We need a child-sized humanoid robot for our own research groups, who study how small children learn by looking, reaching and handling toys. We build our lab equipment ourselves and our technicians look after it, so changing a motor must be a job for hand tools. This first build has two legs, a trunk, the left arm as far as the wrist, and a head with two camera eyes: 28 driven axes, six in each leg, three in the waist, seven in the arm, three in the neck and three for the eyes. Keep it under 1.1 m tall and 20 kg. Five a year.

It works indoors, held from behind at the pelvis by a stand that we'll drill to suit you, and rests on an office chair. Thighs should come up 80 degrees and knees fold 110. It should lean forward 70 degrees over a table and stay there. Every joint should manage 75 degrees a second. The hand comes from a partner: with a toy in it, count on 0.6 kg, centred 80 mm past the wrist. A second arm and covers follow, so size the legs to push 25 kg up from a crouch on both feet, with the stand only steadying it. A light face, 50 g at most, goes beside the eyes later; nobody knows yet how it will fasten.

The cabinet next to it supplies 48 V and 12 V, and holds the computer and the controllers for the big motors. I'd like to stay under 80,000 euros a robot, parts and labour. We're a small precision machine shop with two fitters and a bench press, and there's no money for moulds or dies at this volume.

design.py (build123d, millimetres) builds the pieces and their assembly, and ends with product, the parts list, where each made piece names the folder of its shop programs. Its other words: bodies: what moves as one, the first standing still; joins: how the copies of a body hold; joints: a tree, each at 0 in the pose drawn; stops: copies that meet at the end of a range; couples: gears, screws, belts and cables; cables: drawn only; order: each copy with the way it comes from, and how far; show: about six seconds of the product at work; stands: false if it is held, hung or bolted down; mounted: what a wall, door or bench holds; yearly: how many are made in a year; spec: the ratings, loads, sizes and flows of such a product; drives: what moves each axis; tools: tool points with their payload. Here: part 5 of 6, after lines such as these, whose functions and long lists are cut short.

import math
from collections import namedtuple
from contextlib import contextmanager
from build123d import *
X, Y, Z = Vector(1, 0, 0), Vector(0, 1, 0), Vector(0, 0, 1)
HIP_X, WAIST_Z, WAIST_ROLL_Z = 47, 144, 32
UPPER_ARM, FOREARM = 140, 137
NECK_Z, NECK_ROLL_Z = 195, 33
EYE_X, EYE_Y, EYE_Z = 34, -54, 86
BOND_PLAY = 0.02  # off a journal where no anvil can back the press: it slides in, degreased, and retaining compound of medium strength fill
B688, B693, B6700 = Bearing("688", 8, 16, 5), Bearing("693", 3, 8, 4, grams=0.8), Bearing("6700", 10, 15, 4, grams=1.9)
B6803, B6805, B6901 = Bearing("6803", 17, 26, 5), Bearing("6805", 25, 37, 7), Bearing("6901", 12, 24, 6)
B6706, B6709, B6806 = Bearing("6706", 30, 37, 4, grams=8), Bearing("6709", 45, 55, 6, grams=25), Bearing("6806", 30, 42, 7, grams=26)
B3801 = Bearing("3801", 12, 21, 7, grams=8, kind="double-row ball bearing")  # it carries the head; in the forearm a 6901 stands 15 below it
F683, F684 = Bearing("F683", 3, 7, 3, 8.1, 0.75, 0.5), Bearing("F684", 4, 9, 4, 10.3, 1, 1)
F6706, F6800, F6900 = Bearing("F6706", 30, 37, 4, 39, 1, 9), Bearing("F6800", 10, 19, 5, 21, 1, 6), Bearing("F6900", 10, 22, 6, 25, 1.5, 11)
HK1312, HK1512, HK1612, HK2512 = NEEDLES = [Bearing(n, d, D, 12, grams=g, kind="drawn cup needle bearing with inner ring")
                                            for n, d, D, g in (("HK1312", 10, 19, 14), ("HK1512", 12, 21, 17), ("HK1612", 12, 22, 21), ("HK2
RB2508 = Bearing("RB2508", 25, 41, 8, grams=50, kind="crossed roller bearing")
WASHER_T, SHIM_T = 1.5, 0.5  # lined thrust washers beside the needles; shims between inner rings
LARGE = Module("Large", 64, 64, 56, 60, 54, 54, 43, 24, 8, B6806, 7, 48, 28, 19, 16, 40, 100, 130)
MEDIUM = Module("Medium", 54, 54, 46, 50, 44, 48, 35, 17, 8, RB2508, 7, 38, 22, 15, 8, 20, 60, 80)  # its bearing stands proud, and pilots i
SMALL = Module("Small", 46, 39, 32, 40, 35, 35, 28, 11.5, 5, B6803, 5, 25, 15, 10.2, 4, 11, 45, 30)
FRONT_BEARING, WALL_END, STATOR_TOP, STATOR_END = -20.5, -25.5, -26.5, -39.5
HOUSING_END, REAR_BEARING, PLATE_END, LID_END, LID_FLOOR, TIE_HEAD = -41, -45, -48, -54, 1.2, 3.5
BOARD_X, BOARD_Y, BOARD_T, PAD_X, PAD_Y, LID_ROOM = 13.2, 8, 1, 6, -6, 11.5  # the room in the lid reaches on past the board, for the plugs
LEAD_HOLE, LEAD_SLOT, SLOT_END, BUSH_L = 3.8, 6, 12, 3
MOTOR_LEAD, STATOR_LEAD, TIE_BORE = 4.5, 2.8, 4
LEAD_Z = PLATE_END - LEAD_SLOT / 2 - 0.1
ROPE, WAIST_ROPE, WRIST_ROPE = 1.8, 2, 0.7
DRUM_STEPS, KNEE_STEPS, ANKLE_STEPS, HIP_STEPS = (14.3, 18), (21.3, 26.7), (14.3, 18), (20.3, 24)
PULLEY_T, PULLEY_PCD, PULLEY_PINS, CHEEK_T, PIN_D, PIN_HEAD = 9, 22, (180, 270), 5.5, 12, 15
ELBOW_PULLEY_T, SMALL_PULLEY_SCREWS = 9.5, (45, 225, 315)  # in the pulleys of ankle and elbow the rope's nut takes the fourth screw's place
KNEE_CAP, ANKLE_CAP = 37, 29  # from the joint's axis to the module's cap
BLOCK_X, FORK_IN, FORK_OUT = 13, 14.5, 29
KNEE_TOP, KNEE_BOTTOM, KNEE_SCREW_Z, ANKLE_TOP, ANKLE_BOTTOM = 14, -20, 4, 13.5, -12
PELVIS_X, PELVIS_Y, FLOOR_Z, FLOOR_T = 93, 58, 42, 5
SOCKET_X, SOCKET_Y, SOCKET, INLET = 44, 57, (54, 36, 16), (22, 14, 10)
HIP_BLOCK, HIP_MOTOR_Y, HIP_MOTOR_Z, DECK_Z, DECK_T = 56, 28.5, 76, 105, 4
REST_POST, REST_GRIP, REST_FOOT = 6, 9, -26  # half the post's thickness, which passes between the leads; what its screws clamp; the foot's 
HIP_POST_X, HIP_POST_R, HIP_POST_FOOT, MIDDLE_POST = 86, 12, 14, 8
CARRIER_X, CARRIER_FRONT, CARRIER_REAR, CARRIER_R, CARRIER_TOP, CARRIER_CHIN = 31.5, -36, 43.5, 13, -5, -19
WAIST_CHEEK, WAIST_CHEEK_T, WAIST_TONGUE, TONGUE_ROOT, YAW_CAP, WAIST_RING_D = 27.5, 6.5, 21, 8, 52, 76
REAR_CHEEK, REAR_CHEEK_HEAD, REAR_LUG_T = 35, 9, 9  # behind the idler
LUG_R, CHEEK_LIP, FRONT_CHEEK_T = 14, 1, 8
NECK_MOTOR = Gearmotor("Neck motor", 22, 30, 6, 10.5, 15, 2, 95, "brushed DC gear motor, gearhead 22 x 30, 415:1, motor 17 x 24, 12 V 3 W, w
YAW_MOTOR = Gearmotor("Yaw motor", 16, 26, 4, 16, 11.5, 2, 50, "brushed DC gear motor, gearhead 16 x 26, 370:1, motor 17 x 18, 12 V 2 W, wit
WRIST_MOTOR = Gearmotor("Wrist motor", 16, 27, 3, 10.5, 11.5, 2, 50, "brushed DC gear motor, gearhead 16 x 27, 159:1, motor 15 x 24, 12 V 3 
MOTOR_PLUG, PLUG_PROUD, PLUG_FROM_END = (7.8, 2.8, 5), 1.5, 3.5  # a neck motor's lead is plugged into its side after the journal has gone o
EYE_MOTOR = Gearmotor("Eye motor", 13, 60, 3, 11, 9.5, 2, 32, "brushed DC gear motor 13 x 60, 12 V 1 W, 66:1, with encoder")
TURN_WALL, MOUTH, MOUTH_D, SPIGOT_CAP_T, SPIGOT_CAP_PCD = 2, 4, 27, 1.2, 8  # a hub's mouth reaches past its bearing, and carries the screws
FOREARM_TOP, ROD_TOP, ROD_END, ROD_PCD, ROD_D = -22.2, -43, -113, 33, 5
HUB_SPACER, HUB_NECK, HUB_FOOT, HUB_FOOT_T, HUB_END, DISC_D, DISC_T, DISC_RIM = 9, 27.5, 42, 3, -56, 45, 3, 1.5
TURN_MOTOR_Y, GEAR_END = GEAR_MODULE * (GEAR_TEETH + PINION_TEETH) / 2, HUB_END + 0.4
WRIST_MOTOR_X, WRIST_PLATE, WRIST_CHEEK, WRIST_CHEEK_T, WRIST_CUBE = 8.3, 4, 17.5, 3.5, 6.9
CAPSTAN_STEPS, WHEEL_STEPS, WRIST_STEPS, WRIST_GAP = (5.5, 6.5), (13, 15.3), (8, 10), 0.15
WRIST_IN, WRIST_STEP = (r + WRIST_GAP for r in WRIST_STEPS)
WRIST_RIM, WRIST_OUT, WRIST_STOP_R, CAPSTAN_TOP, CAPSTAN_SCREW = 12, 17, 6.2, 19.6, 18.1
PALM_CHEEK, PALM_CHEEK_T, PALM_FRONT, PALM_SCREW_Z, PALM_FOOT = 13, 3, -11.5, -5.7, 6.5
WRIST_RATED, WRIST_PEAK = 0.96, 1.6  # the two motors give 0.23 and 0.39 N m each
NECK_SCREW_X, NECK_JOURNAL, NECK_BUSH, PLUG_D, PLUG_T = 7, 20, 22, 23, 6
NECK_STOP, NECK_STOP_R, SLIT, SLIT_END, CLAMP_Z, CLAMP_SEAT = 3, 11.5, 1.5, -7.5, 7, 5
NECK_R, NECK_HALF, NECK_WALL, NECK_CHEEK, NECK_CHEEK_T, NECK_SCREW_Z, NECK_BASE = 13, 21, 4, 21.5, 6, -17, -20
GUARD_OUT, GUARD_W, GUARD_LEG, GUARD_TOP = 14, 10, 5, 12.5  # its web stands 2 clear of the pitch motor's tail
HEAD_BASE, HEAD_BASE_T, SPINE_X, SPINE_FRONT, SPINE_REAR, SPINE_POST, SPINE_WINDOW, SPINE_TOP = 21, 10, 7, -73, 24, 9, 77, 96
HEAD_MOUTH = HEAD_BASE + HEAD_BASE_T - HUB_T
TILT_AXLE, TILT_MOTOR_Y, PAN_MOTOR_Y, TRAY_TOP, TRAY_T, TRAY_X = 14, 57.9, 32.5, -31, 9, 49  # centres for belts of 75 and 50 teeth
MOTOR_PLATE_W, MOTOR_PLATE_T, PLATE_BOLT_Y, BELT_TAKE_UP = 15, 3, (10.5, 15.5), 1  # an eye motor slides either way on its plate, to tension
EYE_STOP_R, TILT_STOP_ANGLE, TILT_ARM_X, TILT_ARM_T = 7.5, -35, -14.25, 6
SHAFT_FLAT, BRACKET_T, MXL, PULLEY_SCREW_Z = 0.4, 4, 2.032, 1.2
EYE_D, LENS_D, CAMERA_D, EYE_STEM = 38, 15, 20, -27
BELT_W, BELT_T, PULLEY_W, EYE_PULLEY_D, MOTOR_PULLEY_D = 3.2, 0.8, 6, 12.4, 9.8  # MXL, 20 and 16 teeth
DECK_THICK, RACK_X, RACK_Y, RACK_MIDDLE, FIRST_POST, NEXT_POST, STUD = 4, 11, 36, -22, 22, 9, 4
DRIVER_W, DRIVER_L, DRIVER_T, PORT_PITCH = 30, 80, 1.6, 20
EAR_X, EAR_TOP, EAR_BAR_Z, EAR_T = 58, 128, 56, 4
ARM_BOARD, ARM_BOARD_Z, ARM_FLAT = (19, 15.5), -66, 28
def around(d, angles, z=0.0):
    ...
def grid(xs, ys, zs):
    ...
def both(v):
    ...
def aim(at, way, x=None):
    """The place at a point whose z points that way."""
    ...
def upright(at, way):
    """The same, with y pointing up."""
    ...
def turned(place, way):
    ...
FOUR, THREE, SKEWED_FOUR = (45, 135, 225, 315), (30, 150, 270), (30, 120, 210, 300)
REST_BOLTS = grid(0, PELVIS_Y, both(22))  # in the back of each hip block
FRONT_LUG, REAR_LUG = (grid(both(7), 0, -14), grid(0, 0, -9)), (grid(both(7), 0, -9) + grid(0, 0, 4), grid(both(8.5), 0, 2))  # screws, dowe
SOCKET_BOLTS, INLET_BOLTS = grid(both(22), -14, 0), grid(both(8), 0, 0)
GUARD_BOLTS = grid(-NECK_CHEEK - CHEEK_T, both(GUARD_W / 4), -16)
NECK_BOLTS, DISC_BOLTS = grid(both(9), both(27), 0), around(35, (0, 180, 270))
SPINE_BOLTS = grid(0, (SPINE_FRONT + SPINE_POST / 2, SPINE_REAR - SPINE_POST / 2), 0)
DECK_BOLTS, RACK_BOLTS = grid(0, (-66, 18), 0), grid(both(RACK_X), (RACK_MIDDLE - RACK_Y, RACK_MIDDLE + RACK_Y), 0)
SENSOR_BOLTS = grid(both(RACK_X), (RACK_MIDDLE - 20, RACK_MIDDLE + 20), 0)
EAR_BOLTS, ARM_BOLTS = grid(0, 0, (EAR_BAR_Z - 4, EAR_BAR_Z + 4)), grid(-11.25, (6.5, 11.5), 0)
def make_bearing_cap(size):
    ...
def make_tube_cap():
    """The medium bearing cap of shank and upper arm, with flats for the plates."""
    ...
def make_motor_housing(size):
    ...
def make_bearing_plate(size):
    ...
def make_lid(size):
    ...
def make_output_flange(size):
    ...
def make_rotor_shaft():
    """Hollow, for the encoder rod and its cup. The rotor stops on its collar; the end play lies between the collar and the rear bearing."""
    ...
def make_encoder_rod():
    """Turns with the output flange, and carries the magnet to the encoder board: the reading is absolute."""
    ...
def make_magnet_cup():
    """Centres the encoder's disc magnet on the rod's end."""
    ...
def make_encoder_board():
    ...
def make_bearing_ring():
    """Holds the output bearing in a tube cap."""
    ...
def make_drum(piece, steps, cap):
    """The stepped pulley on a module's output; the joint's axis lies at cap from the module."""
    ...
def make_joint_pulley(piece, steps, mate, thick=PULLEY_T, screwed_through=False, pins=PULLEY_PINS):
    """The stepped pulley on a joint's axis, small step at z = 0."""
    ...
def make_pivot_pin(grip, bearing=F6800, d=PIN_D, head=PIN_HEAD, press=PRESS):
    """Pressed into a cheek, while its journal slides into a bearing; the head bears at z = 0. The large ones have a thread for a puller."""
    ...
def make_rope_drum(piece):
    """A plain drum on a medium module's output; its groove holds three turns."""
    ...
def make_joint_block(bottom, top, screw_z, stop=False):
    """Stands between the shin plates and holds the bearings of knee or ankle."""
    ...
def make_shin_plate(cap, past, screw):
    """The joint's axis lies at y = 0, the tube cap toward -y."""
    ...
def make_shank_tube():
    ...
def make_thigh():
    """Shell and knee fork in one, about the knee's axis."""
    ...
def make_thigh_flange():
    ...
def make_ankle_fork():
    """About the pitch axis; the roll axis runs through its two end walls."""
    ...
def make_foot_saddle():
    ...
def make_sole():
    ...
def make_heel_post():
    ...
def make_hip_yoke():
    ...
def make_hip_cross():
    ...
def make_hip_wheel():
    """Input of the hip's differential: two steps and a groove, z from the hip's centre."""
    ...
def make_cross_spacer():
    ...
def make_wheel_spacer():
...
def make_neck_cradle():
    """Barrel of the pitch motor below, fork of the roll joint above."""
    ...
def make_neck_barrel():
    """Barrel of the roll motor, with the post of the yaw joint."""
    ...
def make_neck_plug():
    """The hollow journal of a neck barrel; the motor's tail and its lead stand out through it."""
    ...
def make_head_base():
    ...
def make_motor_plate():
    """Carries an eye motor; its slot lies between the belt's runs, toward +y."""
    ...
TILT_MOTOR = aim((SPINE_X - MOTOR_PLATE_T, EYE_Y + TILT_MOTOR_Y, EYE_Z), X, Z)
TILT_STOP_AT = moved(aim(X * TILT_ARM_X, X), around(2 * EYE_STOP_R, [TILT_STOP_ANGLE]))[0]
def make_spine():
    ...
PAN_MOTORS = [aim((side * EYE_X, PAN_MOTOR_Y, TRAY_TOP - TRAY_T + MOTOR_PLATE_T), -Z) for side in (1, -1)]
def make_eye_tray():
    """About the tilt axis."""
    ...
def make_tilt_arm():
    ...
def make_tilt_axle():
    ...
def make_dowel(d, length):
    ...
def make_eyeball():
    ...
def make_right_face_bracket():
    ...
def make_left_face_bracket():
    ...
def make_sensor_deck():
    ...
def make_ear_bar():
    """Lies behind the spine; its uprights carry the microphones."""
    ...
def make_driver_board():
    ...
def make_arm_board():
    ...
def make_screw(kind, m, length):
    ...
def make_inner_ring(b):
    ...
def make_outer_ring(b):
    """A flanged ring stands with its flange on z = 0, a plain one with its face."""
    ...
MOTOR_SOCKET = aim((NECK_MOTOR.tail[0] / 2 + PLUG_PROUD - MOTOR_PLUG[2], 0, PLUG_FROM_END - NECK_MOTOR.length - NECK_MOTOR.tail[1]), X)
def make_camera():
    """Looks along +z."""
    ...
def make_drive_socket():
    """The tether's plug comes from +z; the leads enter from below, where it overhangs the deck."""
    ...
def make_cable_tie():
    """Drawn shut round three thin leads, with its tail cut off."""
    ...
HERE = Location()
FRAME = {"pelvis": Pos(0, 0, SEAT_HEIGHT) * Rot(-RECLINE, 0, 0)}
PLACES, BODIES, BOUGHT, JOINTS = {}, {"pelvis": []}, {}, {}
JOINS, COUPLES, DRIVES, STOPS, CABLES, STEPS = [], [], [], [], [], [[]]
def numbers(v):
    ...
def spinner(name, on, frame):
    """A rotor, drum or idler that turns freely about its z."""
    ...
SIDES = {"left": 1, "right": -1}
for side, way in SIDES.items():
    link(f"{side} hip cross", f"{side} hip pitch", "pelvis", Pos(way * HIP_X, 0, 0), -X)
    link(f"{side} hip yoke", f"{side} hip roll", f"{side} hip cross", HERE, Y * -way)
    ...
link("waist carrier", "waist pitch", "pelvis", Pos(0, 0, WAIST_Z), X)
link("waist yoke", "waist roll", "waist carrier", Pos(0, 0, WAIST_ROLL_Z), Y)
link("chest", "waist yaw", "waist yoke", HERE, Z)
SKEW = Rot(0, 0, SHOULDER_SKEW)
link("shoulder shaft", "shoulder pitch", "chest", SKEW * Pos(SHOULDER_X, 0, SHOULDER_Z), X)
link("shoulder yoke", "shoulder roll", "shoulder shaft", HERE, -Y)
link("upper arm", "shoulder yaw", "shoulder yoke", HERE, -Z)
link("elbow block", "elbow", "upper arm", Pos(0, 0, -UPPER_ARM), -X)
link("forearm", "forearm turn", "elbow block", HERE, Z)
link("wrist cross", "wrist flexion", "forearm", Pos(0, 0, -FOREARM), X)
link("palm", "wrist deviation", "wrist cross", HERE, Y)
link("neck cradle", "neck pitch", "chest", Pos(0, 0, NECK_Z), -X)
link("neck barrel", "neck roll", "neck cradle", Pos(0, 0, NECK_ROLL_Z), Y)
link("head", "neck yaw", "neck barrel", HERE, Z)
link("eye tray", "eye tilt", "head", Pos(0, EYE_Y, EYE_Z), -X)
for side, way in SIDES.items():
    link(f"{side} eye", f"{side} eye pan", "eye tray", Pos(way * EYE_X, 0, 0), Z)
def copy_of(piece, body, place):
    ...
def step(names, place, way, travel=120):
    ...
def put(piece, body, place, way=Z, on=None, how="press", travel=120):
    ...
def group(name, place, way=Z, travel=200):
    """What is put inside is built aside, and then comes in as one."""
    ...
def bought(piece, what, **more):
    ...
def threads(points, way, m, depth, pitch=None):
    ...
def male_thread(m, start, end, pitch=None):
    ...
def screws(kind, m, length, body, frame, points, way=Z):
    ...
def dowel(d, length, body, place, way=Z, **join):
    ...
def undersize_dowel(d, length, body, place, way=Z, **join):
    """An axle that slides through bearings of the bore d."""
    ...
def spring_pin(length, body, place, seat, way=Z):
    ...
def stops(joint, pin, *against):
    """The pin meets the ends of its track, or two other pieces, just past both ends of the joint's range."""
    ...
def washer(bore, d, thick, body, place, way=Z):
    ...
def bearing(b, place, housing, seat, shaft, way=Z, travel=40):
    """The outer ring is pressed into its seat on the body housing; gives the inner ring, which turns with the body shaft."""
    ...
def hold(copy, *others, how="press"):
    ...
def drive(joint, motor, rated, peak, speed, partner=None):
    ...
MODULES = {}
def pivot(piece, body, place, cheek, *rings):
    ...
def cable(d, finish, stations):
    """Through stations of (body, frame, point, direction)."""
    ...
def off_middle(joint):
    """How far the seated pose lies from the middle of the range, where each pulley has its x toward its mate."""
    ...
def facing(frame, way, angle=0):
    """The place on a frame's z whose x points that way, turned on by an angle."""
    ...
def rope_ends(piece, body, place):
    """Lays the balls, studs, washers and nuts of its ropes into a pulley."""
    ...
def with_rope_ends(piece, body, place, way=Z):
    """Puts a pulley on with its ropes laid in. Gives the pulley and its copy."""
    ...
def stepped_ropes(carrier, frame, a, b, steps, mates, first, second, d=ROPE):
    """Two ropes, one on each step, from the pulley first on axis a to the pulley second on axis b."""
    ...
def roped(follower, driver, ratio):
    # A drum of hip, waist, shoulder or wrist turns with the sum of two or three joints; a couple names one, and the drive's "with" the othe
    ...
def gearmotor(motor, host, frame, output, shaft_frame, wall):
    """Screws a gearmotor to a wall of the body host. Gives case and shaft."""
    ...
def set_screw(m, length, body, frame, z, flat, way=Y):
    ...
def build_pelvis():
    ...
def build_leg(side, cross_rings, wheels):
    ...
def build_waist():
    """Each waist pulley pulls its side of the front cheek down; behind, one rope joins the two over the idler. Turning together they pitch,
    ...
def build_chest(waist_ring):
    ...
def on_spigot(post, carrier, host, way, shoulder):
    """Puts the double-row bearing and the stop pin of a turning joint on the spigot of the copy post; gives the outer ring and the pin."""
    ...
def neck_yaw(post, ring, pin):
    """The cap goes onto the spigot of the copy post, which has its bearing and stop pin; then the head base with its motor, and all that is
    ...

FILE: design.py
def build_wrist():
    wrist, cross, palm = FRAME["forearm"] * Pos(0, 0, -FOREARM), FRAME["wrist cross"], FRAME["palm"]
    motors, capstans, wheels, rings, d = {}, {}, {}, [], WRIST_ROPE
    ratio, angle = (WHEEL_STEPS[0] + d / 2) / (CAPSTAN_STEPS[0] + d / 2), lambda s: s * off_middle("wrist flexion") - off_middle("wrist deviation")
    with group("wrist drive", wrist, -Z):
        fork = put("Wrist fork", "forearm", wrist)
        for s, place in zip((-1, 1), WRIST_MOTORS):
            clocked = wrist * aim(X * s * WRIST_MOTOR_X, -Z, X * s) * Rot(0, 0, ratio * angle(s))
            body = spinner(f"wrist capstan {(s + 3) // 2}", "forearm", clocked)
            motors[s] = gearmotor(WRIST_MOTOR, "forearm", wrist * place, body, clocked * Pos(0, 0, -place.position.Z) * Rot(0, 0, -90), WRIST_PLATE)
            with group(body, clocked, travel=40):
                hold(put("Capstan", body, clocked), motors[s][1], how="glue")  # with retaining compound, besides the set screw
                capstans[s] = rope_ends("Capstan", body, clocked)
                set_screw(2, 4, body, clocked, -CAPSTAN_SCREW, WRIST_MOTOR.shaft / 2 - SHAFT_FLAT, X)
    screws("cap", 3, 10, "forearm", FRAME["forearm"], around(ROD_PCD, FOUR, ROD_END - WRIST_PLATE), -Z)
    for s in (-1, 1):
        frame = facing(cross * aim((0, 0, 0), X * s), turned(wrist, Z), angle(s))
        body = spinner(f"wrist wheel {(s + 3) // 2}", "wrist cross", frame)
        with group(body, wrist, -Z):
            part = put("Wrist wheel", body, frame)
            for z, way in ((WRIST_IN, -Z), (WRIST_OUT, Z)):
                rings.append(bearing(B693, frame * aim(Z * z - way * B693.width, way), body, part, "forearm"))
                washer(B693.bore, 4.5, SHIM_T, "forearm", frame * aim(Z * z, way))
            wheels[s] = rope_ends("Wrist wheel", body, frame)
        # Each wheel has its own stop, at the sum of both ranges.
        spring_pin(6, "forearm", wrist * aim((s * (WRIST_CHEEK + WRIST_CHEEK_T - 6), 0, WRIST_STOP_R), X * s), fork)
    out = PALM_CHEEK + PALM_CHEEK_T
    with group("palm", wrist, -Z):
        part = put("Wrist cross", "wrist cross", cross)
        rings += [bearing(F683, cross * aim(X * s * WRIST_CUBE, X * s), "wrist cross", part, "forearm") for s in (-1, 1)]
        pivots = [bearing(F683, cross * aim(Y * s * WRIST_CUBE, Y * s), "wrist cross", part, "palm") for s in (-1, 1)]
        pulley = with_rope_ends("Wrist pulley", "palm", palm * upright((0, 0, 0), Y))[0]
        yoke = put("Palm yoke", "palm", palm, -Z)
        screws("sunk", 2, 6, "palm", palm, [Vector(0, out, PALM_SCREW_Z)], Y)
        pivot("Short wrist pin", "palm", palm * aim(Y * PALM_FRONT, -Y), yoke, pivots[0])
        pivot("Wrist pin", "palm", palm * aim(Y * out, Y), yoke, pivots[1])
    hold(undersize_dowel(F683.bore, 40, "forearm", wrist * aim(X * -20, X), on=fork, how="glue"), *rings, how="glue")  # with retaining compound, in both cheeks and in the rings
    for s, (joint, partner) in zip((-1, 1), (("wrist flexion", "wrist deviation"), ("wrist deviation", "wrist flexion"))):
        stepped_ropes("wrist cross", cross, X * s, Y, WRIST_STEPS, WRIST_STEPS, wheels[s], pulley, d)
        roped(wheels[s].body, "wrist deviation", -1)
        stepped_ropes("forearm", wrist * Pos(s * WRIST_MOTOR_X, 0, 0), Z, X * s, CAPSTAN_STEPS, WHEEL_STEPS, capstans[s], wheels[s], d)
        roped(capstans[s].body, wheels[s].body, ratio)
        drive(joint, motors[s], WRIST_RATED, WRIST_PEAK, 90, partner)


# ======== Neck and head
def neck_joint(joint, carrier, outer, fork, host, inner, piece, way, carries=None):
    """A barrel with its gearmotor slides into the bush of a fork, and a cheek is clamped on the motor's shaft. Gives the barrel, and the ring and pin on which it carries a body."""
    face, end, cheek = inner * aim(way * (NECK_HALF - NECK_WALL), way, Z.cross(way)), inner * aim(way * -NECK_HALF, -way), outer * upright(way * NECK_CHEEK, way)
    bush = bought("Neck bush", f"polymer plain bearing {NECK_JOURNAL} x {NECK_BUSH} x {CHEEK_T}", material="acetal (POM)", grams=0.5, finish="dark grey plastic")
    put(bush, carrier, outer * aim(way * -NECK_CHEEK, -way), Z, fork, travel=15)
    with group(host, outer, way):
        part = put(piece, host, inner)
        fitted = on_spigot(part, host, carries, Z, HEAD_MOUTH + MOUTH) if carries else None  # pressed on while the bare barrel lies on the anvil
        motor = gearmotor(NECK_MOTOR, host, face, carrier, cheek * Pos(0, 0, NECK_HALF - NECK_WALL - NECK_CHEEK), NECK_WALL)
        put("Neck plug", host, end, Z, part)
    drive(joint, motor, 1, 2, 90)
    clamp = put("Neck cheek", carrier, cheek, Z, motor[1], "clamp", 30)
    screws("button", 3, 12, carrier, cheek, grid(both(NECK_SCREW_X), NECK_SCREW_Z, NECK_CHEEK_T))
    screws("cap", 3, 12, carrier, cheek, [Vector(CLAMP_SEAT, CLAMP_Z, NECK_CHEEK_T / 2)], X)
    put(bought("Motor plug", "crimp housing, 6 poles, pitch 1, 1 A, keyed", material="PA6", grams=0.1, finish="white plastic"), host, face * MOTOR_SOCKET, Z, motor[0], travel=10)
    stops(joint, dowel(NECK_STOP, 8, carrier, cheek * Pos(0, -NECK_STOP_R, NECK_CHEEK_T - 8), on=clamp), part)
    return part, fitted


def eye_motor(joint, host, place):
    """An eye motor on its sliding plate."""
    with group(f"{joint} motor", place):
        put("Motor plate", host, place)
        motor = gearmotor(EYE_MOTOR, host, place, spinner(f"{joint} pulley", host, place), place * Rot(0, 0, 180), MOTOR_PLATE_T)
    screws("cap", 2, 8, host, place, grid(0, PLATE_BOLT_Y, MOTOR_PLATE_T))
    return motor


def belt_drive(joint, host, output, axle, span, motor, flat=0):
    """Two toothed pulleys and their belt; axle is the place of the driven pulley, with y toward the motor."""
    pulleys, teeth = [], lambda d: round((d + 0.5) * math.pi / MXL)
    for name, d, bore, cut, body, place in (("Eye pulley", EYE_PULLEY_D, F684.bore, flat, output, axle * Rot(0, 0, 180)), ("Motor pulley", MOTOR_PULLEY_D, EYE_MOTOR.shaft, SHAFT_FLAT, f"{joint} pulley", axle * Pos(0, span, 0))):
        hole = threads([Vector(0, d / 2, PULLEY_SCREW_Z)], Y, 2, d / 2 - bore / 2)
        pulleys.append(put(bought(name, f"MXL toothed pulley, {teeth(d)} teeth, bore {bore}", material="aluminium 6061-T6", grams=1.5, finish="aluminium", threads=hole), body, place, travel=12))
        set_screw(2, 3, body, place, PULLEY_SCREW_Z, bore / 2 - cut)
    count = round(2 * span / MXL + (teeth(EYE_PULLEY_D) + teeth(MOTOR_PULLEY_D)) / 2)
    belt = copy_of(bought("Tilt belt" if span > PAN_MOTOR_Y else "Pan belt", f"MXL toothed belt, {count} teeth, {BELT_W} wide", material="rubber", grams=0.6, finish="black rubber"), host, axle)
    STEPS[-1].append({"put": [belt], "in_place": "wound"})  # hung on the flanged pulley, and turned onto the plain one
    COUPLES.append({"follows": f"{joint} pulley", "drive": joint, "between": pulleys[::-1], "belt": belt})
    drive(joint, motor, 0.12, 0.2, 180)

def build_head():
    neck, head, tray = FRAME["chest"] * Pos(0, 0, NECK_Z), FRAME["head"], FRAME["eye tray"]
    part = put("Neck base", "chest", neck)
    screws("sunk", 3, 12, "chest", neck * SKEW * Pos(0, 0, NECK_BASE + 6), NECK_BOLTS)
    part, _ = neck_joint("neck pitch", "chest", neck, part, "neck cradle", FRAME["neck cradle"], "Neck cradle", X)
    put("Neck guard", "chest", neck, -X)
    screws("sunk", 2, 20, "chest", neck * Pos(-GUARD_OUT, 0, 0), GUARD_BOLTS, -X)
    post, (ring, pin) = neck_joint("neck roll", "neck cradle", FRAME["neck cradle"] * Pos(0, 0, NECK_ROLL_Z), part, "neck barrel", FRAME["neck barrel"], "Neck barrel", Y, "head")
    with neck_yaw(post, ring, pin):
        with group("eye carrier", head):
            part, rings, motors, pins = put("Eye tray", "eye tray", tray), {}, {}, {}
            arm = put("Tilt arm", "eye tray", tray)
            screws("sunk", 2, 14, "eye tray", tray * Pos(0, 0, TRAY_TOP - TRAY_T), ARM_BOLTS, -Z)
            for (side, way), place in zip(SIDES.items(), PAN_MOTORS):
                rings[side] = [bearing(F684, tray * aim((way * EYE_X, 0, z), Z * s), "eye tray", part, f"{side} eye") for z, s in ((TRAY_TOP, 1), (TRAY_TOP - TRAY_T, -1))]
                pins[side] = spring_pin(10, "eye tray", tray * Pos(way * EYE_X, EYE_STOP_R, EYE_STEM + 2.5 - 10), part)
                motors[side] = eye_motor(f"{side} eye pan", "eye tray", tray * place)
            with group("spine", tray):
                spine = put("Spine", "head", head)
                pivots = [bearing(F684, head * aim((s * SPINE_X, EYE_Y, EYE_Z), X * s), "head", spine, "eye tray") for s in (-1, 1)]
                motor = eye_motor("eye tilt", "head", head * TILT_MOTOR)
            hold(put("Tilt axle", "eye tray", tray * aim((0, 0, 0), X), travel=38), *pivots, how="glue")  # with retaining compound
            set_screw(2, 5, "eye tray", tray * Pos(ARM_BOLTS[0].X, 0, 0), 0, F684.bore / 2 - SHAFT_FLAT, -Y)
            stops("eye tilt", spring_pin(10, "eye tray", tray * aim(TILT_STOP_AT, X), arm, -Z), spine)
            belt_drive("eye tilt", "head", "eye tray", head * aim((SPINE_X + 1.25, EYE_Y, EYE_Z), X, -Z), TILT_MOTOR_Y, motor, SHAFT_FLAT)
            for side, way in SIDES.items():
                eye = f"{side} eye"
                with group(eye, tray):
                    ball = put("Eyeball", eye, FRAME[eye])
                    put(bought("Camera", "board camera 640 x 480, 30 frames a second, 5 V 0.5 W, with lens", material="ABS", grams=9, finish="#20222a plastic"), eye, FRAME[eye] * aim((0, 0, 0), -Y), -Z, ball, "glue")
                    hold(undersize_dowel(F684.bore, 32, eye, FRAME[eye] * Pos(0, 0, -47), -Z, on=ball, how="glue"), *rings[side], how="glue")  # retaining compound in the rings
                stops(f"{side} eye pan", pins[side], ball)
                belt_drive(f"{side} eye pan", "eye tray", eye, tray * aim((way * EYE_X, 0, TRAY_TOP - TRAY_T - 1.25), -Z, -X), PAN_MOTOR_Y, motors[side], BOND_PLAY / 2)
                put(f"{side.capitalize()} face bracket", "eye tray", tray, X * way)
                screws("cap", 3, 10, "eye tray", tray, [Vector(way * (TRAY_X + BRACKET_T), 0, TRAY_TOP - TRAY_T / 2)], X * way)
        screws("sunk", 3, 16, "head", head * Pos(0, 0, HEAD_BASE), SPINE_BOLTS, -Z)
        top = head * Pos(0, 0, SPINE_TOP + DECK_THICK)
        with group("sensor deck", head):
            put("Sensor deck", "head", head)
            holes = threads([p - Y * RACK_MIDDLE for p in SENSOR_BOLTS], -Z, 2, 5)
            put(bought("Inertial sensor", "inertial sensor 38 x 53 x 21, 5 V 0.4 W", material="ABS", grams=30, finish="#f0483c plastic", threads=holes), "head", top * Pos(0, RACK_MIDDLE, 0))
            screws("cap", 2, 8, "head", head * Pos(0, 0, SPINE_TOP), SENSOR_BOLTS, -Z)
        screws("sunk", 3, 10, "head", top, DECK_BOLTS)
        for length in (FIRST_POST, NEXT_POST, NEXT_POST):
            ends = threads([Z * length], Z, 2, 5.5) + male_thread(2, 0, -STUD)
            piece = bought(f"Standoff M2x{length}", f"hexagon standoff M2 x {length}, male and female", material="brass C360", grams=round(0.1 * length, 1), finish="nickel", threads=ends)
            step([copy_of(piece, "head", top * Pos(p)) for p in RACK_BOLTS], top, Z, 30)
            put("Driver board", "head", top * Pos(0, RACK_MIDDLE, length))
            top = top * Pos(0, 0, length + DRIVER_T)
        screws("cap", 2, 6, "head", top, RACK_BOLTS)
        ears = head * upright(Y * SPINE_REAR, Y)
        part = put("Ear bar", "head", ears)
        screws("cap", 3, 10, "head", head * Pos(0, SPINE_REAR + EAR_T, 0), EAR_BOLTS, Y)
        for p in grid(both(EAR_X), EAR_TOP - 6, -1):
            put(bought("Microphone", "electret microphone 6 x 5, 3 V", material="aluminium 5052-H32", grams=0.4, finish="aluminium"), "head", ears * Pos(p), Z, part, "glue")


for side, hip in build_pelvis().items():
    build_leg(side, *hip)
build_chest(build_waist())
build_head()


# ======== Leads. A station is (body, point, heading); without a heading, the lead runs smoothly through.
def on(body, *points, frame=HERE):
    return [(body, (FRAME[body] * frame * Pos(p[:3])).position, turned(FRAME[body] * frame, p[3]) if len(p) > 3 else None) for p in points]


def headed(stations):
    chords = [b[1] - a[1] for a, b in zip(stations, stations[1:])]
    smooth = [chords[0], *(a / a.length ** 1.5 + b / b.length ** 1.5 for a, b in zip(chords, chords[1:])), chords[-1]]
    return [(body, p, (way or guess).normalized()) for (body, p, way), guess in zip(stations, smooth)]


def lead(d, finish, *runs):
    cable(d, finish, [(body, HERE, p, way) for body, p, way in headed(sum(runs, []))])


def loom(count, d, *runs):
    """Leads laced side by side along one way."""
    strands, across, r = [[] for _ in range(count)], Vector(1, 1, 1), 1.03 * d / 2 / math.sin(math.pi / count)
    for body, p, way in headed(sum(runs, [])):
        across = (across - way * across.dot(way)).normalized()
        for strand, q in zip(strands, around(2 * r, [360 * k / count for k in range(count)])):
            strand.append((body, p + across * q.X + way.cross(across) * q.Y, way))
    return strands


def cable_tie(strands, k):
    """Round a loom, at its station k."""
    body, p, way = strands[0][k]
    middle = sum((strand[k][1] for strand in strands), Vector()) / len(strands)
    STEPS[-1].append({"put": [copy_of(bought("Cable tie", "cable tie 2.5 x 100", material="PA6", grams=0.1, finish="white plastic"), body, aim(middle, way))], "in_place": "tied"})


def from_module(name, drop=0):
    """From the plugs of a module's encoder board through its bush, to the side or to the rear. The stator's single wires come through the bearing plate to the board's pads."""
    size, host, frame, axial = MODULES[name]
    frame = FRAME[host].inverse() * frame
    lead(STATOR_LEAD, "black rubber", on(host, (0, -size.wire_r, STATOR_END, -Z), (0, -size.wire_r, PLATE_END + 0.5, -Z), (0, 1.5 - BOARD_Y, LEAD_Z + 0.5, Y), frame=frame))
    if axial:
        return on(host, (0, SLOT_END, LEAD_Z + 1, -Z), (0, SLOT_END, LID_END - 1, -Z), frame=frame)
    return on(host, (0, BOARD_Y, LEAD_Z, Y), (0, SLOT_END + 1 + BUSH_L, LEAD_Z, Y), (0, size.tail / 2 + 3 + drop / 2, LEAD_Z - drop, Y), frame=frame)


def plug(piece, what, finish, body, at, way):
    name = copy_of(bought(piece, what, material="PA6", grams=0.6, finish=finish), body, FRAME[body] * aim(at, Vector(way).normalized()))
    STEPS[-1].append({"put": [name], "from": numbers(turned(FRAME[body], Vector(way).normalized())), "travel": 20})
    return on(body, (*at, Vector(way)))


GREY, BLUE, PINK, YELLOW, BLACK = "#6d7078 plastic", "#66728c plastic", "#b08490 plastic", "#c8a860 plastic", "black rubber"
BUS_LEAD, THIN_LEAD, SOCKET_Z = 3, 1.8, DECK_Z + DECK_T
SLACK = {"left": [(72, -22, -190), (104, -6, -216), (128, 4, -195), (104, 10, -171), (70, 10, -166), (52, 10, -129), (42, 12, -71)],
         "right": [(-68, -4, -146), (-107, 2, -172), (-142, 8, -170), (-148, 10, -146), (-110, 10, -130), (-68, 10, -128), (-50, 12, -98), (-45, 15, -32)]}
THIGH_LOOP = [(-4, 54, -98), (16, 74, -82), (34, 68, -80), (42, 32, -72)]  # slack for the hip, behind the thigh and clear of the folded shank
OVER_ANKLE = {"left": [(25, -62, -178)], "right": [(11, -52, -172), (-2, -40, -150), (-36, -24, -143)]}


def wire_legs():
    for side, way in SIDES.items():
        shank, thigh, out = f"{side} shank", f"{side} thigh", lambda *points: [(way * x, *rest) for x, *rest in points]
        socket = FRAME["pelvis"] * Pos(way * SOCKET_X, SOCKET_Y, SOCKET_Z)
        put(bought("Drive socket", "rectangular socket, 80 poles, 5 A, keyed, with screening shell", material="PBT-GF30", grams=40, finish="black plastic"), "pelvis", socket)
        screws("cap", 3, 10, "pelvis", socket * Pos(0, 0, 6.5), SOCKET_BOLTS)
        knee, ankle, foot, yaw = loom(4, MOTOR_LEAD, on(shank, *SLACK[side], *out((41, 14, 2))), on(thigh, *out((42, 26, -125), (50, 26, -60))),
                                      on("pelvis", *out((108, 20, -2), (100, 52, 34), (72, 68, 72), (60, 67, SOCKET_Z, Z))))
        for name, strand, y in (("knee", knee, 2.3), ("ankle", ankle, -2.3)):
            *start, (body, p, heading) = from_module(f"{side} {name}", drop=3.5)
            start.append((body, p + turned(FRAME[shank], Y * y), heading))
            lead(MOTOR_LEAD, BLACK if y > 0 else GREY, start, on(shank, *out((50, 2 * y - 4, -108), *[(56, 2 * y - 18, -160)] * (way > 0))), strand)
        lead(MOTOR_LEAD, BLACK, from_module(f"{side} foot"), on(f"{side} foot", (0, -82, 42)), on(shank, *OVER_ANKLE[side]), foot)
        lead(MOTOR_LEAD, GREY, from_module(f"{side} thigh"), on(thigh, *out(*THIGH_LOOP)), yaw[-5:])
        lead(MOTOR_LEAD, GREY, from_module(f"{side} inner hip"), on("pelvis", *out((96, -30, 84), (98, 10, 98), (92, 50, 99), (84, 86, 104), (64, 96, 114), (50, 75, SOCKET_Z + 8, -Y))))
        lead(MOTOR_LEAD, GREY, from_module(f"{side} outer hip"), on("pelvis", *out((2.4, 55, 76, Y), (17, 69, 77, X * way), (32, 69, 93, Z), (32, 69, SOCKET_Z, Z))))


def wire_trunk():
    end = lambda way, y, z: on("pelvis", (way * (SOCKET_X + SOCKET[0] / 2), y, SOCKET_Z + z, X * -way))
    pitch, yaw, roll, waist = loom(4, MOTOR_LEAD, on("pelvis", (-66, -6, 205), (-78, 38, 186), (-98, 64, 142)), end(-1, 66, 8))
    lead(MOTOR_LEAD, BLUE, from_module("shoulder pitch"), on("chest", (-50, 54, 124), (-68, 52, 87), (-92, 48, 50), (-104, 50, 22), (-84, 58, 6), frame=SKEW), pitch[1:])
    lead(MOTOR_LEAD, PINK, from_module("shoulder yaw"), on("chest", (-62, 0, 89), (-89, 40, 103), (-119, 54, 122), (-151, 50, 124), (-163, 38, 108), (-143, 32, 92), (-110, 40, 78), (-81, 52, 43), frame=SKEW), yaw)
    lead(MOTOR_LEAD, BLUE, from_module("shoulder roll"), on("chest", (-87, 32, 83), (-132, 28, 96), (-164, 42, 112), (-151, 58, 128), (-119, 62, 127), (-89, 62, 104), (-68, 64, 60), frame=SKEW), roll)
    lead(MOTOR_LEAD, GREY, from_module("waist yaw"), on("waist yoke", (-52, 14, 8), (-62, 46, 4)), waist[1:])
    lead(MOTOR_LEAD, GREY, from_module("left waist"), on("pelvis", (115, 24, 144), (104, 56, 130)), end(1, 66, 5))
    lead(MOTOR_LEAD, GREY, from_module("elbow"), on("upper arm", (0, 48, -46)), on("shoulder yoke", (0, 50, -8)), on("chest", (70, 52, 146), (45, 66, 100), (50, 68, 30), frame=SKEW),
         on("pelvis", (76, 38, 190), (96, 64, 146)), end(1, 66, 11))
    sleeved = on("pelvis", (-106, 12, 144, -X), (-124, 6, 144), (-142, -18, 144), (-158, -33, 144))
    lead(MOTOR_LEAD, BLUE, from_module("right waist"), sleeved[:1])
    lead(MOTOR_LEAD + 1, BLUE, sleeved)
    for strand in loom(3, THIN_LEAD, on("pelvis", (-157, -32, 144), (-167, -50, 144), (-161, -65, 144)), plug("Waist plug", "crimp housing, 2 x 6 poles, pitch 3, 5 A, keyed", "#d8b020 plastic", "pelvis", (-152, -70, 144), (3, -1, 0))):
        lead(THIN_LEAD, YELLOW, strand)


def wire_head():
    inlet = FRAME["pelvis"] * aim((0, PELVIS_Y - INLET[1] / 2, FLOOR_Z), -Z)
    put(bought("Supply socket", "socket, 6 poles, 8 A, keyed", material="PA6", grams=4, finish="#d8801c plastic"), "pelvis", inlet)
    screws("cap", 2, 14, "pelvis", inlet * Pos(0, 0, INLET[2]), INLET_BOLTS)
    level = lambda board: SPINE_TOP + DECK_THICK + FIRST_POST + board * (NEXT_POST + DRIVER_T) + DRIVER_T + 2
    edge = lambda board, way, y: on("head", (way * (DRIVER_W / 2 + 9), RACK_MIDDLE + y + 8, level(board) - 2), (way * DRIVER_W / 2, RACK_MIDDLE + y, level(board), X * -way))
    bus = loom(3, BUS_LEAD, on("pelvis", (0, PELVIS_Y, FLOOR_Z - INLET[2] / 2, Y), (0, 76, 54), (0, 76, 120), (-8, 50, 190)), on("chest", (-34, 70, 40), (-52, 60, 105), (-42, 50, 152), (-18, 46, 182), frame=SKEW),
               on("head", (-2, 46, 30), (0, 44, 100)))
    for board, strand in enumerate(bus):
        lead(BUS_LEAD, BLUE, strand, on("head", (0, RACK_MIDDLE + DRIVER_L / 2, level(board), -Y)))
    tail, r = NECK_HALF - NECK_WALL - NECK_MOTOR.length - NECK_MOTOR.tail[1] + PLUG_FROM_END, NECK_MOTOR.tail[0] / 2 + PLUG_PROUD
    lead(THIN_LEAD, YELLOW, on("neck cradle", (tail, r, 0, Y), (tail + 2, 20, 2), (-14, 38, 18)), on("head", (8, 38, 40), (14, 36, 90), (27, 12, 120)), edge(0, 1, 0))
    lead(THIN_LEAD, YELLOW, on("neck barrel", (-r, tail, 0, -X), (-20, tail + 4, 2), (-27, -8, 14)), on("head", (-22, 18, 36), (-18, 36, 66), (-26, 20, 112)), edge(0, -1, 0))
    lead(THIN_LEAD, YELLOW, on("head", (-YAW_MOTOR.tail[0] / 2, 0, 70, -X), (-20, -7, 76), (-25, -9, 100), (-27, -4, 116), (-DRIVER_W / 2, RACK_MIDDLE + PORT_PITCH, level(0), X)))
    lead(THIN_LEAD, BLACK, on("head", (-56, 4, EYE_Z, -X), (-63, 12, 89), (-52, 19, 96), (-32, 17, 116)), edge(1, -1, PORT_PITCH))
    for way in (-1, 1):  # the pan motors tilt with the eyes, so their leads rise in a loop
        lead(THIN_LEAD, BLACK, on("eye tray", (way * EYE_X, PAN_MOTOR_Y, TRAY_TOP - TRAY_T + 3 + EYE_MOTOR.length, Z)),
             on("head", (way * EYE_X, RACK_MIDDLE - 12, 142), (way * 30, RACK_MIDDLE - 8, 144), (way * DRIVER_W / 2, RACK_MIDDLE, level(1), X * -way)))

    # The third board drives the forearm, through the junction board on the upper arm.
    arm = loom(3, THIN_LEAD, on("upper arm", (ARM_BOARD[0] / 2 - 2, -ARM_FLAT - 4, ARM_BOARD_Z + 4), (34, -24, -56), (67, 0, -67), (86, 15, -91), (80, 25, -112), (61, 30, -118), (45, 35, -99), (36, 38, -60)),
               on("shoulder yoke", (27, 40, -4)), on("chest", (120, 36, 170), (94, 26, 181), (68, 22, 187), (50, 22, 197), (30, 26, 222), frame=SKEW), on("head", (20, 40, 40), (10, 38, 118)))
    for strand, finish, (way, y) in zip(arm, (PINK, YELLOW, GREY), ((1, 0), (-1, 0), (-1, PORT_PITCH))):
        lead(THIN_LEAD, finish, strand, on("head", (way * 20, 24, 138)), edge(2, way, y))
    for station in (3, 11):
        cable_tie(arm, station)
    forearm = loom(3, 1.4, on("upper arm", (2, -ARM_FLAT - 4, ARM_BOARD_Z - 5), (22, -25, -88), (34.5, -6, -122), (34, 6, -146)), on("forearm", (31, 0, -38), (28, 0, -56)))
    r, long = WRIST_MOTOR.tail[0] / 2, WRIST_MOTOR.length + WRIST_MOTOR.tail[1] - 4
    low, high = HUB_END - DISC_T - long, ROD_END + long
    for strand, way in zip(forearm, ([(25, 14, -76), (14, 24, -98), (r * 0.7, TURN_MOTOR_Y + r * 0.7, low, -X - Y)], [(WRIST_MOTOR_X + r, 0, high, -X)], [(22, -16, -65), (2, -21, -66), (-WRIST_MOTOR_X, -r, high, Y)])):
        lead(1.4, GREY, strand, on("forearm", *way))

    # Cameras, microphones and the inertial sensor end in one plug.
    senses = loom(5, 1.5, on("head", (-50, 2, 30), (-67, 0, 33), (-78, 0, 22)), plug("Sensor plug", "crimp housing, 2 x 10 poles, pitch 1.25, 1 A, keyed", "white plastic", "head", (-83, 0, 10), (-1, 0, -3)))
    behind = on("head", (-8, 34, 38), (-34, 16, 29))
    lead(1.5, YELLOW, on("right eye", (0, 10, 0, Y), (5, 21, -5)), on("head", (-20, -20, 66), (-26, -4, 36)), senses[0])
    lead(1.5, YELLOW, on("left eye", (0, 10, 0, Y), (-5, 21, -5)), on("head", (19, -16, 64), (16, 22, 42)), behind, senses[1])
    lead(1.5, YELLOW, on("head", (0, RACK_MIDDLE + 26.5, 110, Y), (-3, 27, 105), (-7, 33, 76), (-18, 33, 42), (-34, 14, 31)), senses[2])
    for way, strand in zip((-1, 1), senses[3:]):
        lead(1.5, BLACK, on("head", (way * EAR_X, SPINE_REAR + EAR_T, EAR_TOP - 6, Y), (way * EAR_X, 38, 111), (way * 52, 31, 82), (way * 26, 31, 52)), behind[way < 0:], strand)

    # Sheaths for the tendons of the hand, which is not fitted.
    lead(1.2, "stainless steel", on("forearm", (20, 0, ROD_TOP + 5, -Z), (20, 0, ROD_TOP, -Z), (24, 1, -56), (23, 8, -100), (23, 11, -140), (25, 8, -205)))
    lead(1.2, "stainless steel", on("forearm", (-20, 0, ROD_TOP, Z), (-20, 0, ROD_TOP + 6, Z), (-28, 5, -26), (-46, 10, -27)))


wire_legs()
wire_trunk()
wire_head()
for way in SIDES.values():  # the rest pads go on last, with their posts between the leads
    rest = FRAME["pelvis"] * Pos(way * HIP_X, 0, HIP_MOTOR_Z)
    put("Rest pad", "pelvis", rest, Y)
    screws("cap", 4, 16, "pelvis", rest, [p + Y * REST_GRIP for p in REST_BOLTS], Y)


# ======== What the shop makes, by material and finish
MADE = {
    ("aluminium 6061-T6", "aluminium"): [
        "Pelvis floor", "Middle hip post", "Outer hip post", "Hip block", "Rest pad", "Medium motor housing", "Medium bearing plate", "Medium lid", "Medium bearing cap",
        "Cross spacer", "Wheel spacer", "Shank tube", "Tube cap", "Bearing ring", "Knee block", "Ankle block", "Foot saddle", "Small motor housing",
        "Small bearing plate", "Small lid", "Small bearing cap", "Sole", "Heel post", "Thigh flange", "Thigh", "Waist ring", "Waist saddle", "Large motor housing",
        "Large bearing plate", "Large lid", "Large bearing cap", "Pelvis deck", "Chest frame", "Rope housing", "Forearm hub", "Tie rod", "Wrist fork", "Neck base",
        "Magnet cup", "Motor disc", "Neck cradle", "Motor plate", "Neck cheek", "Neck guard", "Neck barrel", "Head base", "Eye tray", "Tilt arm", "Spine", "Sensor deck", "Ear bar"],
    ("stainless steel 303", "stainless steel"): [
        "Rotor shaft", "Encoder rod", "Short pivot pin", "Long pivot pin", "Elbow axle", "Spigot cap", "Wrist pin", "Short wrist pin", "Neck plug", "Tilt axle"],
    ("FR4", "green"): [
        "Encoder board", "Arm board", "Driver board"],
    ("aluminium 7075-T6", "aluminium"): [
        "Medium output flange", "Hip drum", "Hip cross", "Hip wheel", "Hip pulley", "Knee drum", "Knee plate", "Ankle drum", "Ankle plate", "Ankle pulley",
        "Small output flange", "Ankle fork", "Knee pulley", "Hip yoke", "Waist cheek", "Rear waist cheek", "Waist idler", "Waist carrier", "Waist lug", "Rear waist lug",
        "Large output flange", "Waist pulley", "Shoulder yaw drum", "Shoulder roll drum", "Yaw sleeve", "Roll sleeve", "Shoulder idler", "Arm base", "Arm pulley",
        "Upper arm", "Elbow block", "Elbow pulley", "Wrist wheel", "Wrist cross", "Wrist pulley", "Palm yoke", "Elbow cheek", "Shoulder cheek", "Roll pulley",
        "Rear shoulder cheek", "Capstan"],
    ("alloy steel 42CrMo4", "steel"): [
        "Hip axle", "Pulley pin", "Pitch shaft", "Trunnion", "Turn gear", "Turn pinion"],
    ("case-hardening steel 16MnCr5", "steel"): [
        "Waist stub"],
    ("PA12", "white plastic"): [
        "Eyeball", "Left face bracket", "Right face bracket"],
}


def copies(piece, part):
    return [place * part for place in PLACES[piece]]


if __name__ == "__main__":
    assembly = Compound(children=[
        *copies("Pelvis floor", make_pelvis_floor()),  # Pelvis floor
        *copies("Middle hip post", make_hip_post(2 * MIDDLE_POST, set_screw=True)),  # Middle hip post
        *copies("Outer hip post", make_hip_post(PELVIS_X - HIP_POST_X)),  # Outer hip post
        *copies("Hip block", make_hip_block()),  # Hip block
        *copies("Rest pad", make_rest_pad()),  # Rest pad
        *copies("Medium motor housing", make_motor_housing(MEDIUM)),  # Medium motor housing
        *copies("Rotor shaft", make_rotor_shaft()),  # Rotor shaft
        *copies("Medium bearing plate", make_bearing_plate(MEDIUM)),  # Medium bearing plate
        *copies("Encoder board", make_encoder_board()),  # Encoder board
        *copies("Medium lid", make_lid(MEDIUM)),  # Medium lid
        *copies("Medium bearing cap", make_bearing_cap(MEDIUM)),  # Medium bearing cap
        *copies("Medium output flange", make_output_flange(MEDIUM)),  # Medium output flange
        *copies("Encoder rod", make_encoder_rod()),  # Encoder rod
        *copies("Magnet cup", make_magnet_cup()),  # Magnet cup
        *copies("Hip drum", make_rope_drum("Hip drum")),  # Hip drum
        *copies("Hip cross", make_hip_cross()),  # Hip cross
        *copies("Cross spacer", make_cross_spacer()),  # Cross spacer
        *copies("Hip wheel", make_hip_wheel()),  # Hip wheel
        *copies("Wheel spacer", make_wheel_spacer()),  # Wheel spacer
        *copies("Hip axle", make_hip_axle()),  # Hip axle
        *copies("Hip pulley", make_hip_pulley()),  # Hip pulley
        *copies("Shank tube", make_shank_tube()),  # Shank tube
        *copies("Tube cap", make_tube_cap()),  # Tube cap
        *copies("Bearing ring", make_bearing_ring()),  # Bearing ring
        *copies("Knee drum", make_drum("Knee drum", KNEE_STEPS, KNEE_CAP)),  # Knee drum
        *copies("Knee block", make_joint_block(KNEE_BOTTOM, KNEE_TOP, KNEE_SCREW_Z, stop=True)),  # Knee block
        *copies("Knee plate", make_shin_plate(KNEE_CAP, KNEE_TOP, KNEE_SCREW_Z)),  # Knee plate
        *copies("Ankle drum", make_drum("Ankle drum", ANKLE_STEPS, ANKLE_CAP)),  # Ankle drum
        *copies("Ankle block", make_joint_block(ANKLE_BOTTOM, ANKLE_TOP, 0)),  # Ankle block
        *copies("Ankle plate", make_shin_plate(ANKLE_CAP, -ANKLE_BOTTOM, 0)),  # Ankle plate
        *copies("Ankle pulley", make_joint_pulley("Ankle pulley", ANKLE_STEPS, DRUM_STEPS)),  # Ankle pulley
        *copies("Foot saddle", make_foot_saddle()),  # Foot saddle
        *copies("Small motor housing", make_motor_housing(SMALL)),  # Small motor housing
        *copies("Small bearing plate", make_bearing_plate(SMALL)),  # Small bearing plate
        *copies("Small lid", make_lid(SMALL)),  # Small lid
        *copies("Small bearing cap", make_bearing_cap(SMALL)),  # Small bearing cap
        *copies("Small output flange", make_output_flange(SMALL)),  # Small output flange
        *copies("Ankle fork", make_ankle_fork()),  # Ankle fork
        *copies("Sole", make_sole()),  # Sole
        *copies("Heel post", make_heel_post()),  # Heel post
        *copies("Short pivot pin", make_pivot_pin(CHEEK_T + SHIM_T)),  # Short pivot pin
        *copies("Long pivot pin", make_pivot_pin(FORK_OUT - BLOCK_X - F6800.lip)),  # Long pivot pin
        *copies("Pulley pin", make_pivot_pin(FORK_OUT - BLOCK_X, HK1312)),  # Pulley pin
        *copies("Knee pulley", make_joint_pulley("Knee pulley", KNEE_STEPS, DRUM_STEPS)),  # Knee pulley
        *copies("Thigh flange", make_thigh_flange()),  # Thigh flange
        *copies("Thigh", make_thigh()),  # Thigh
        *copies("Hip yoke", make_hip_yoke()),  # Hip yoke
        *copies("Waist ring", make_waist_ring()),  # Waist ring
        *copies("Waist cheek", make_waist_cheek()),  # Waist cheek
        *copies("Rear waist cheek", make_rear_waist_cheek()),  # Rear waist cheek
        *copies("Waist idler", make_waist_idler()),  # Waist idler
        *copies("Waist carrier", make_waist_carrier()),  # Waist carrier
        *copies("Waist lug", make_waist_lug(CHEEK_T, -CARRIER_FRONT - WAIST_CHEEK - CHEEK_LIP, FRONT_LUG)),  # Waist lug
        *copies("Rear waist lug", make_waist_lug(REAR_LUG_T, CARRIER_REAR - WAIST_CHEEK, REAR_LUG)),  # Rear waist lug
        *copies("Waist saddle", make_waist_saddle()),  # Waist saddle
        *copies("Large motor housing", make_motor_housing(LARGE)),  # Large motor housing
        *copies("Large bearing plate", make_bearing_plate(LARGE)),  # Large bearing plate
        *copies("Large lid", make_lid(LARGE)),  # Large lid
        *copies("Large bearing cap", make_bearing_cap(LARGE)),  # Large bearing cap
        *copies("Large output flange", make_output_flange(LARGE)),  # Large output flange
        *copies("Waist pulley", make_waist_pulley()),  # Waist pulley
        *copies("Waist stub", make_waist_stub()),  # Waist stub
        *copies("Pelvis deck", make_pelvis_deck()),  # Pelvis deck
        *copies("Chest frame", make_chest_frame()),  # Chest frame
        *copies("Shoulder yaw drum", make_rope_drum("Shoulder yaw drum")),  # Shoulder yaw drum
        *copies("Shoulder roll drum", make_rope_drum("Shoulder roll drum")),  # Shoulder roll drum
        *copies("Pitch shaft", make_pitch_shaft()),  # Pitch shaft
        *copies("Yaw sleeve", make_yaw_sleeve()),  # Yaw sleeve
        *copies("Roll sleeve", make_roll_sleeve()),  # Roll sleeve
        *copies("Rope housing", make_rope_housing()),  # Rope housing
        *copies("Trunnion", make_trunnion()),  # Trunnion
        *copies("Shoulder idler", make_shoulder_idler()),  # Shoulder idler
        *copies("Arm base", make_arm_base()),  # Arm base
        *copies("Arm pulley", make_arm_pulley()),  # Arm pulley
        *copies("Upper arm", make_upper_arm()),  # Upper arm
        *copies("Arm board", make_arm_board()),  # Arm board
        *copies("Elbow block", make_elbow_block()),  # Elbow block
        *copies("Elbow axle", make_elbow_axle()),  # Elbow axle
        *copies("Spigot cap", make_spigot_cap()),  # Spigot cap
        *copies("Elbow pulley", make_joint_pulley("Elbow pulley", ANKLE_STEPS, DRUM_STEPS, ELBOW_PULLEY_T, screwed_through=True)),  # Elbow pulley
        *copies("Forearm hub", make_forearm_hub()),  # Forearm hub
        *copies("Tie rod", make_tie_rod()),  # Tie rod
        *copies("Turn gear", make_turn_gear()),  # Turn gear
        *copies("Motor disc", make_motor_disc()),  # Motor disc

        *copies("Turn pinion", make_turn_pinion()),  # Turn pinion
        *copies("Wrist fork", make_wrist_fork()),  # Wrist fork
        *copies("Capstan", make_capstan()),  # Capstan
        *copies("Wrist wheel", make_wrist_wheel()),  # Wrist wheel
        *copies("Wrist cross", make_wrist_cross()),  # Wrist cross
        *copies("Wrist pulley", make_wrist_pulley()),  # Wrist pulley
        *copies("Palm yoke", make_palm_yoke()),  # Palm yoke
        *copies("Wrist pin", make_wrist_pin(PALM_CHEEK + PALM_CHEEK_T)),  # Wrist pin
        *copies("Short wrist pin", make_wrist_pin(-PALM_FRONT)),  # Short wrist pin
        *copies("Elbow cheek", make_elbow_cheek()),  # Elbow cheek
        *copies("Shoulder cheek", make_shoulder_cheek()),  # Shoulder cheek
        *copies("Roll pulley", make_roll_pulley()),  # Roll pulley
        *copies("Rear shoulder cheek", make_shoulder_cheek(pulley=False)),  # Rear shoulder cheek
        *copies("Neck base", make_neck_base()),  # Neck base
        *copies("Neck cradle", make_neck_cradle()),  # Neck cradle
        *copies("Neck plug", make_neck_plug()),  # Neck plug
        *copies("Neck cheek", make_neck_cheek()),  # Neck cheek
        *copies("Neck guard", make_neck_guard()),  # Neck guard
        *copies("Neck barrel", make_neck_barrel()),  # Neck barrel
        *copies("Head base", make_head_base()),  # Head base
        *copies("Eye tray", make_eye_tray()),  # Eye tray
        *copies("Motor plate", make_motor_plate()),  # Motor plate
        *copies("Tilt arm", make_tilt_arm()),  # Tilt arm
        *copies("Spine", make_spine()),  # Spine
        *copies("Tilt axle", make_tilt_axle()),  # Tilt axle
        *copies("Eyeball", make_eyeball()),  # Eyeball
        *copies("Left face bracket", make_left_face_bracket()),  # Left face bracket
        *copies("Right face bracket", make_right_face_bracket()),  # Right face bracket
        *copies("Sensor deck", make_sensor_deck()),  # Sensor deck
        *copies("Driver board", make_driver_board()),  # Driver board
        *copies("Ear bar", make_ear_bar()),  # Ear bar
        *copies("Bearing 3801 inner ring", make_inner_ring(B3801)),  # Bearing 3801 inner ring
        *copies("Bearing 3801 outer ring", make_outer_ring(B3801)),  # Bearing 3801 outer ring
        *copies("Bearing 6700 inner ring", make_inner_ring(B6700)),  # Bearing 6700 inner ring
        *copies("Bearing 6700 outer ring", make_outer_ring(B6700)),  # Bearing 6700 outer ring
        *copies("Bearing 6706 inner ring", make_inner_ring(B6706)),  # Bearing 6706 inner ring
        *copies("Bearing 6706 outer ring", make_outer_ring(B6706)),  # Bearing 6706 outer ring
        *copies("Bearing 6709 inner ring", make_inner_ring(B6709)),  # Bearing 6709 inner ring
        *copies("Bearing 6709 outer ring", make_outer_ring(B6709)),  # Bearing 6709 outer ring
        *copies("Bearing 6803 inner ring", make_inner_ring(B6803)),  # Bearing 6803 inner ring
        *copies("Bearing 6803 outer ring", make_outer_ring(B6803)),  # Bearing 6803 outer ring
        *copies("Bearing 6805 inner ring", make_inner_ring(B6805)),  # Bearing 6805 inner ring
        *copies("Bearing 6805 outer ring", make_outer_ring(B6805)),  # Bearing 6805 outer ring
        *copies("Bearing 6806 inner ring", make_inner_ring(B6806)),  # Bearing 6806 inner ring
        *copies("Bearing 6806 outer ring", make_outer_ring(B6806)),  # Bearing 6806 outer ring
        *copies("Bearing 688 inner ring", make_inner_ring(B688)),  # Bearing 688 inner ring
        *copies("Bearing 688 outer ring", make_outer_ring(B688)),  # Bearing 688 outer ring
        *copies("Bearing 6901 inner ring", make_inner_ring(B6901)),  # Bearing 6901 inner ring
        *copies("Bearing 6901 outer ring", make_outer_ring(B6901)),  # Bearing 6901 outer ring
        *copies("Bearing 693 inner ring", make_inner_ring(B693)),  # Bearing 693 inner ring
        *copies("Bearing 693 outer ring", make_outer_ring(B693)),  # Bearing 693 outer ring
        *copies("Bearing F6706 inner ring", make_inner_ring(F6706)),  # Bearing F6706 inner ring
        *copies("Bearing F6706 outer ring", make_outer_ring(F6706)),  # Bearing F6706 outer ring
        *copies("Bearing F6800 inner ring", make_inner_ring(F6800)),  # Bearing F6800 inner ring
        *copies("Bearing F6800 outer ring", make_outer_ring(F6800)),  # Bearing F6800 outer ring
        *copies("Bearing F683 inner ring", make_inner_ring(F683)),  # Bearing F683 inner ring
        *copies("Bearing F683 outer ring", make_outer_ring(F683)),  # Bearing F683 outer ring
        *copies("Bearing F684 inner ring", make_inner_ring(F684)),  # Bearing F684 inner ring
        *copies("Bearing F684 outer ring", make_outer_ring(F684)),  # Bearing F684 outer ring
        *copies("Bearing F6900 inner ring", make_inner_ring(F6900)),  # Bearing F6900 inner ring
        *copies("Bearing F6900 outer ring", make_outer_ring(F6900)),  # Bearing F6900 outer ring
        *copies("Bearing HK1312 inner ring", make_inner_ring(HK1312)),  # Bearing HK1312 inner ring
        *copies("Bearing HK1312 outer ring", make_outer_ring(HK1312)),  # Bearing HK1312 outer ring
        *copies("Bearing HK1512 inner ring", make_inner_ring(HK1512)),  # Bearing HK1512 inner ring
        *copies("Bearing HK1512 outer ring", make_outer_ring(HK1512)),  # Bearing HK1512 outer ring
        *copies("Bearing HK1612 inner ring", make_inner_ring(HK1612)),  # Bearing HK1612 inner ring
        *copies("Bearing HK1612 outer ring", make_outer_ring(HK1612)),  # Bearing HK1612 outer ring
        *copies("Bearing HK2512 inner ring", make_inner_ring(HK2512)),  # Bearing HK2512 inner ring
        *copies("Bearing HK2512 outer ring", make_outer_ring(HK2512)),  # Bearing HK2512 outer ring
        *copies("Bearing RB2508 inner ring", make_inner_ring(RB2508)),  # Bearing RB2508 inner ring
        *copies("Bearing RB2508 outer ring", make_outer_ring(RB2508)),  # Bearing RB2508 outer ring
        *copies("Button screw M3x12", make_screw("button", 3, 12)),  # Button screw M3x12
        *copies("Button screw M3x6", make_screw("button", 3, 6)),  # Button screw M3x6
        *copies("Button screw M4x8", make_screw("button", 4, 8)),  # Button screw M4x8
        *copies("Camera", make_camera()),  # Camera
        *copies("Cap screw M2x14", make_screw("cap", 2, 14)),  # Cap screw M2x14
        *copies("Cap screw M2x5", make_screw("cap", 2, 5)),  # Cap screw M2x5
        *copies("Cap screw M2x6", make_screw("cap", 2, 6)),  # Cap screw M2x6
        *copies("Cap screw M2x8", make_screw("cap", 2, 8)),  # Cap screw M2x8
        *copies("Cable tie", make_cable_tie()),  # Cable tie
        *copies("Cap screw M3x10", make_screw("cap", 3, 10)),  # Cap screw M3x10
        *copies("Cap screw M3x12", make_screw("cap", 3, 12)),  # Cap screw M3x12
        *copies("Cap screw M3x20", make_screw("cap", 3, 20)),  # Cap screw M3x20
        *copies("Cap screw M3x22", make_screw("cap", 3, 22)),  # Cap screw M3x22
        *copies("Cap screw M3x30", make_screw("cap", 3, 30)),  # Cap screw M3x30
        *copies("Cap screw M3x35", make_screw("cap", 3, 35)),  # Cap screw M3x35
        *copies("Cap screw M4x16", make_screw("cap", 4, 16)),  # Cap screw M4x16
        *copies("Countersunk screw M1.6x5", make_screw("sunk", 1.6, 5)),  # Countersunk screw M1.6x5
        *copies("Countersunk screw M2x12", make_screw("sunk", 2, 12)),  # Countersunk screw M2x12
        *copies("Countersunk screw M2x14", make_screw("sunk", 2, 14)),  # Countersunk screw M2x14
        *copies("Countersunk screw M2x20", make_screw("sunk", 2, 20)),  # Countersunk screw M2x20
        *copies("Countersunk screw M2x6", make_screw("sunk", 2, 6)),  # Countersunk screw M2x6
        *copies("Countersunk screw M2x8", make_screw("sunk", 2, 8)),  # Countersunk screw M2x8
        *copies("Countersunk screw M3x10", make_screw("sunk", 3, 10)),  # Countersunk screw M3x10
        *copies("Countersunk screw M3x12", make_screw("sunk", 3, 12)),  # Countersunk screw M3x12
        *copies("Countersunk screw M3x16", make_screw("sunk", 3, 16)),  # Countersunk screw M3x16
        *copies("Countersunk screw M3x20", make_screw("sunk", 3, 20)),  # Countersunk screw M3x20
        *copies("Countersunk screw M3x22", make_screw("sunk", 3, 22)),  # Countersunk screw M3x22
        *copies("Countersunk screw M3x30", make_screw("sunk", 3, 30)),  # Countersunk screw M3x30
        *copies("Countersunk screw M4x12", make_screw("sunk", 4, 12)),  # Countersunk screw M4x12
        *copies("Countersunk screw M4x14", make_screw("sunk", 4, 14)),  # Countersunk screw M4x14
        *copies("Countersunk screw M4x16", make_screw("sunk", 4, 16)),  # Countersunk screw M4x16
        *copies("Dowel pin 3x40", make_dowel(F683.bore - BOND_PLAY, 40)),  # Dowel pin 3x40
        *copies("Dowel pin 3x8", make_dowel(3, 8)),  # Dowel pin 3x8
        *copies("Dowel pin 4x32", make_dowel(F684.bore - BOND_PLAY, 32)),  # Dowel pin 4x32
        *copies("Drive socket", make_drive_socket()),  # Drive socket
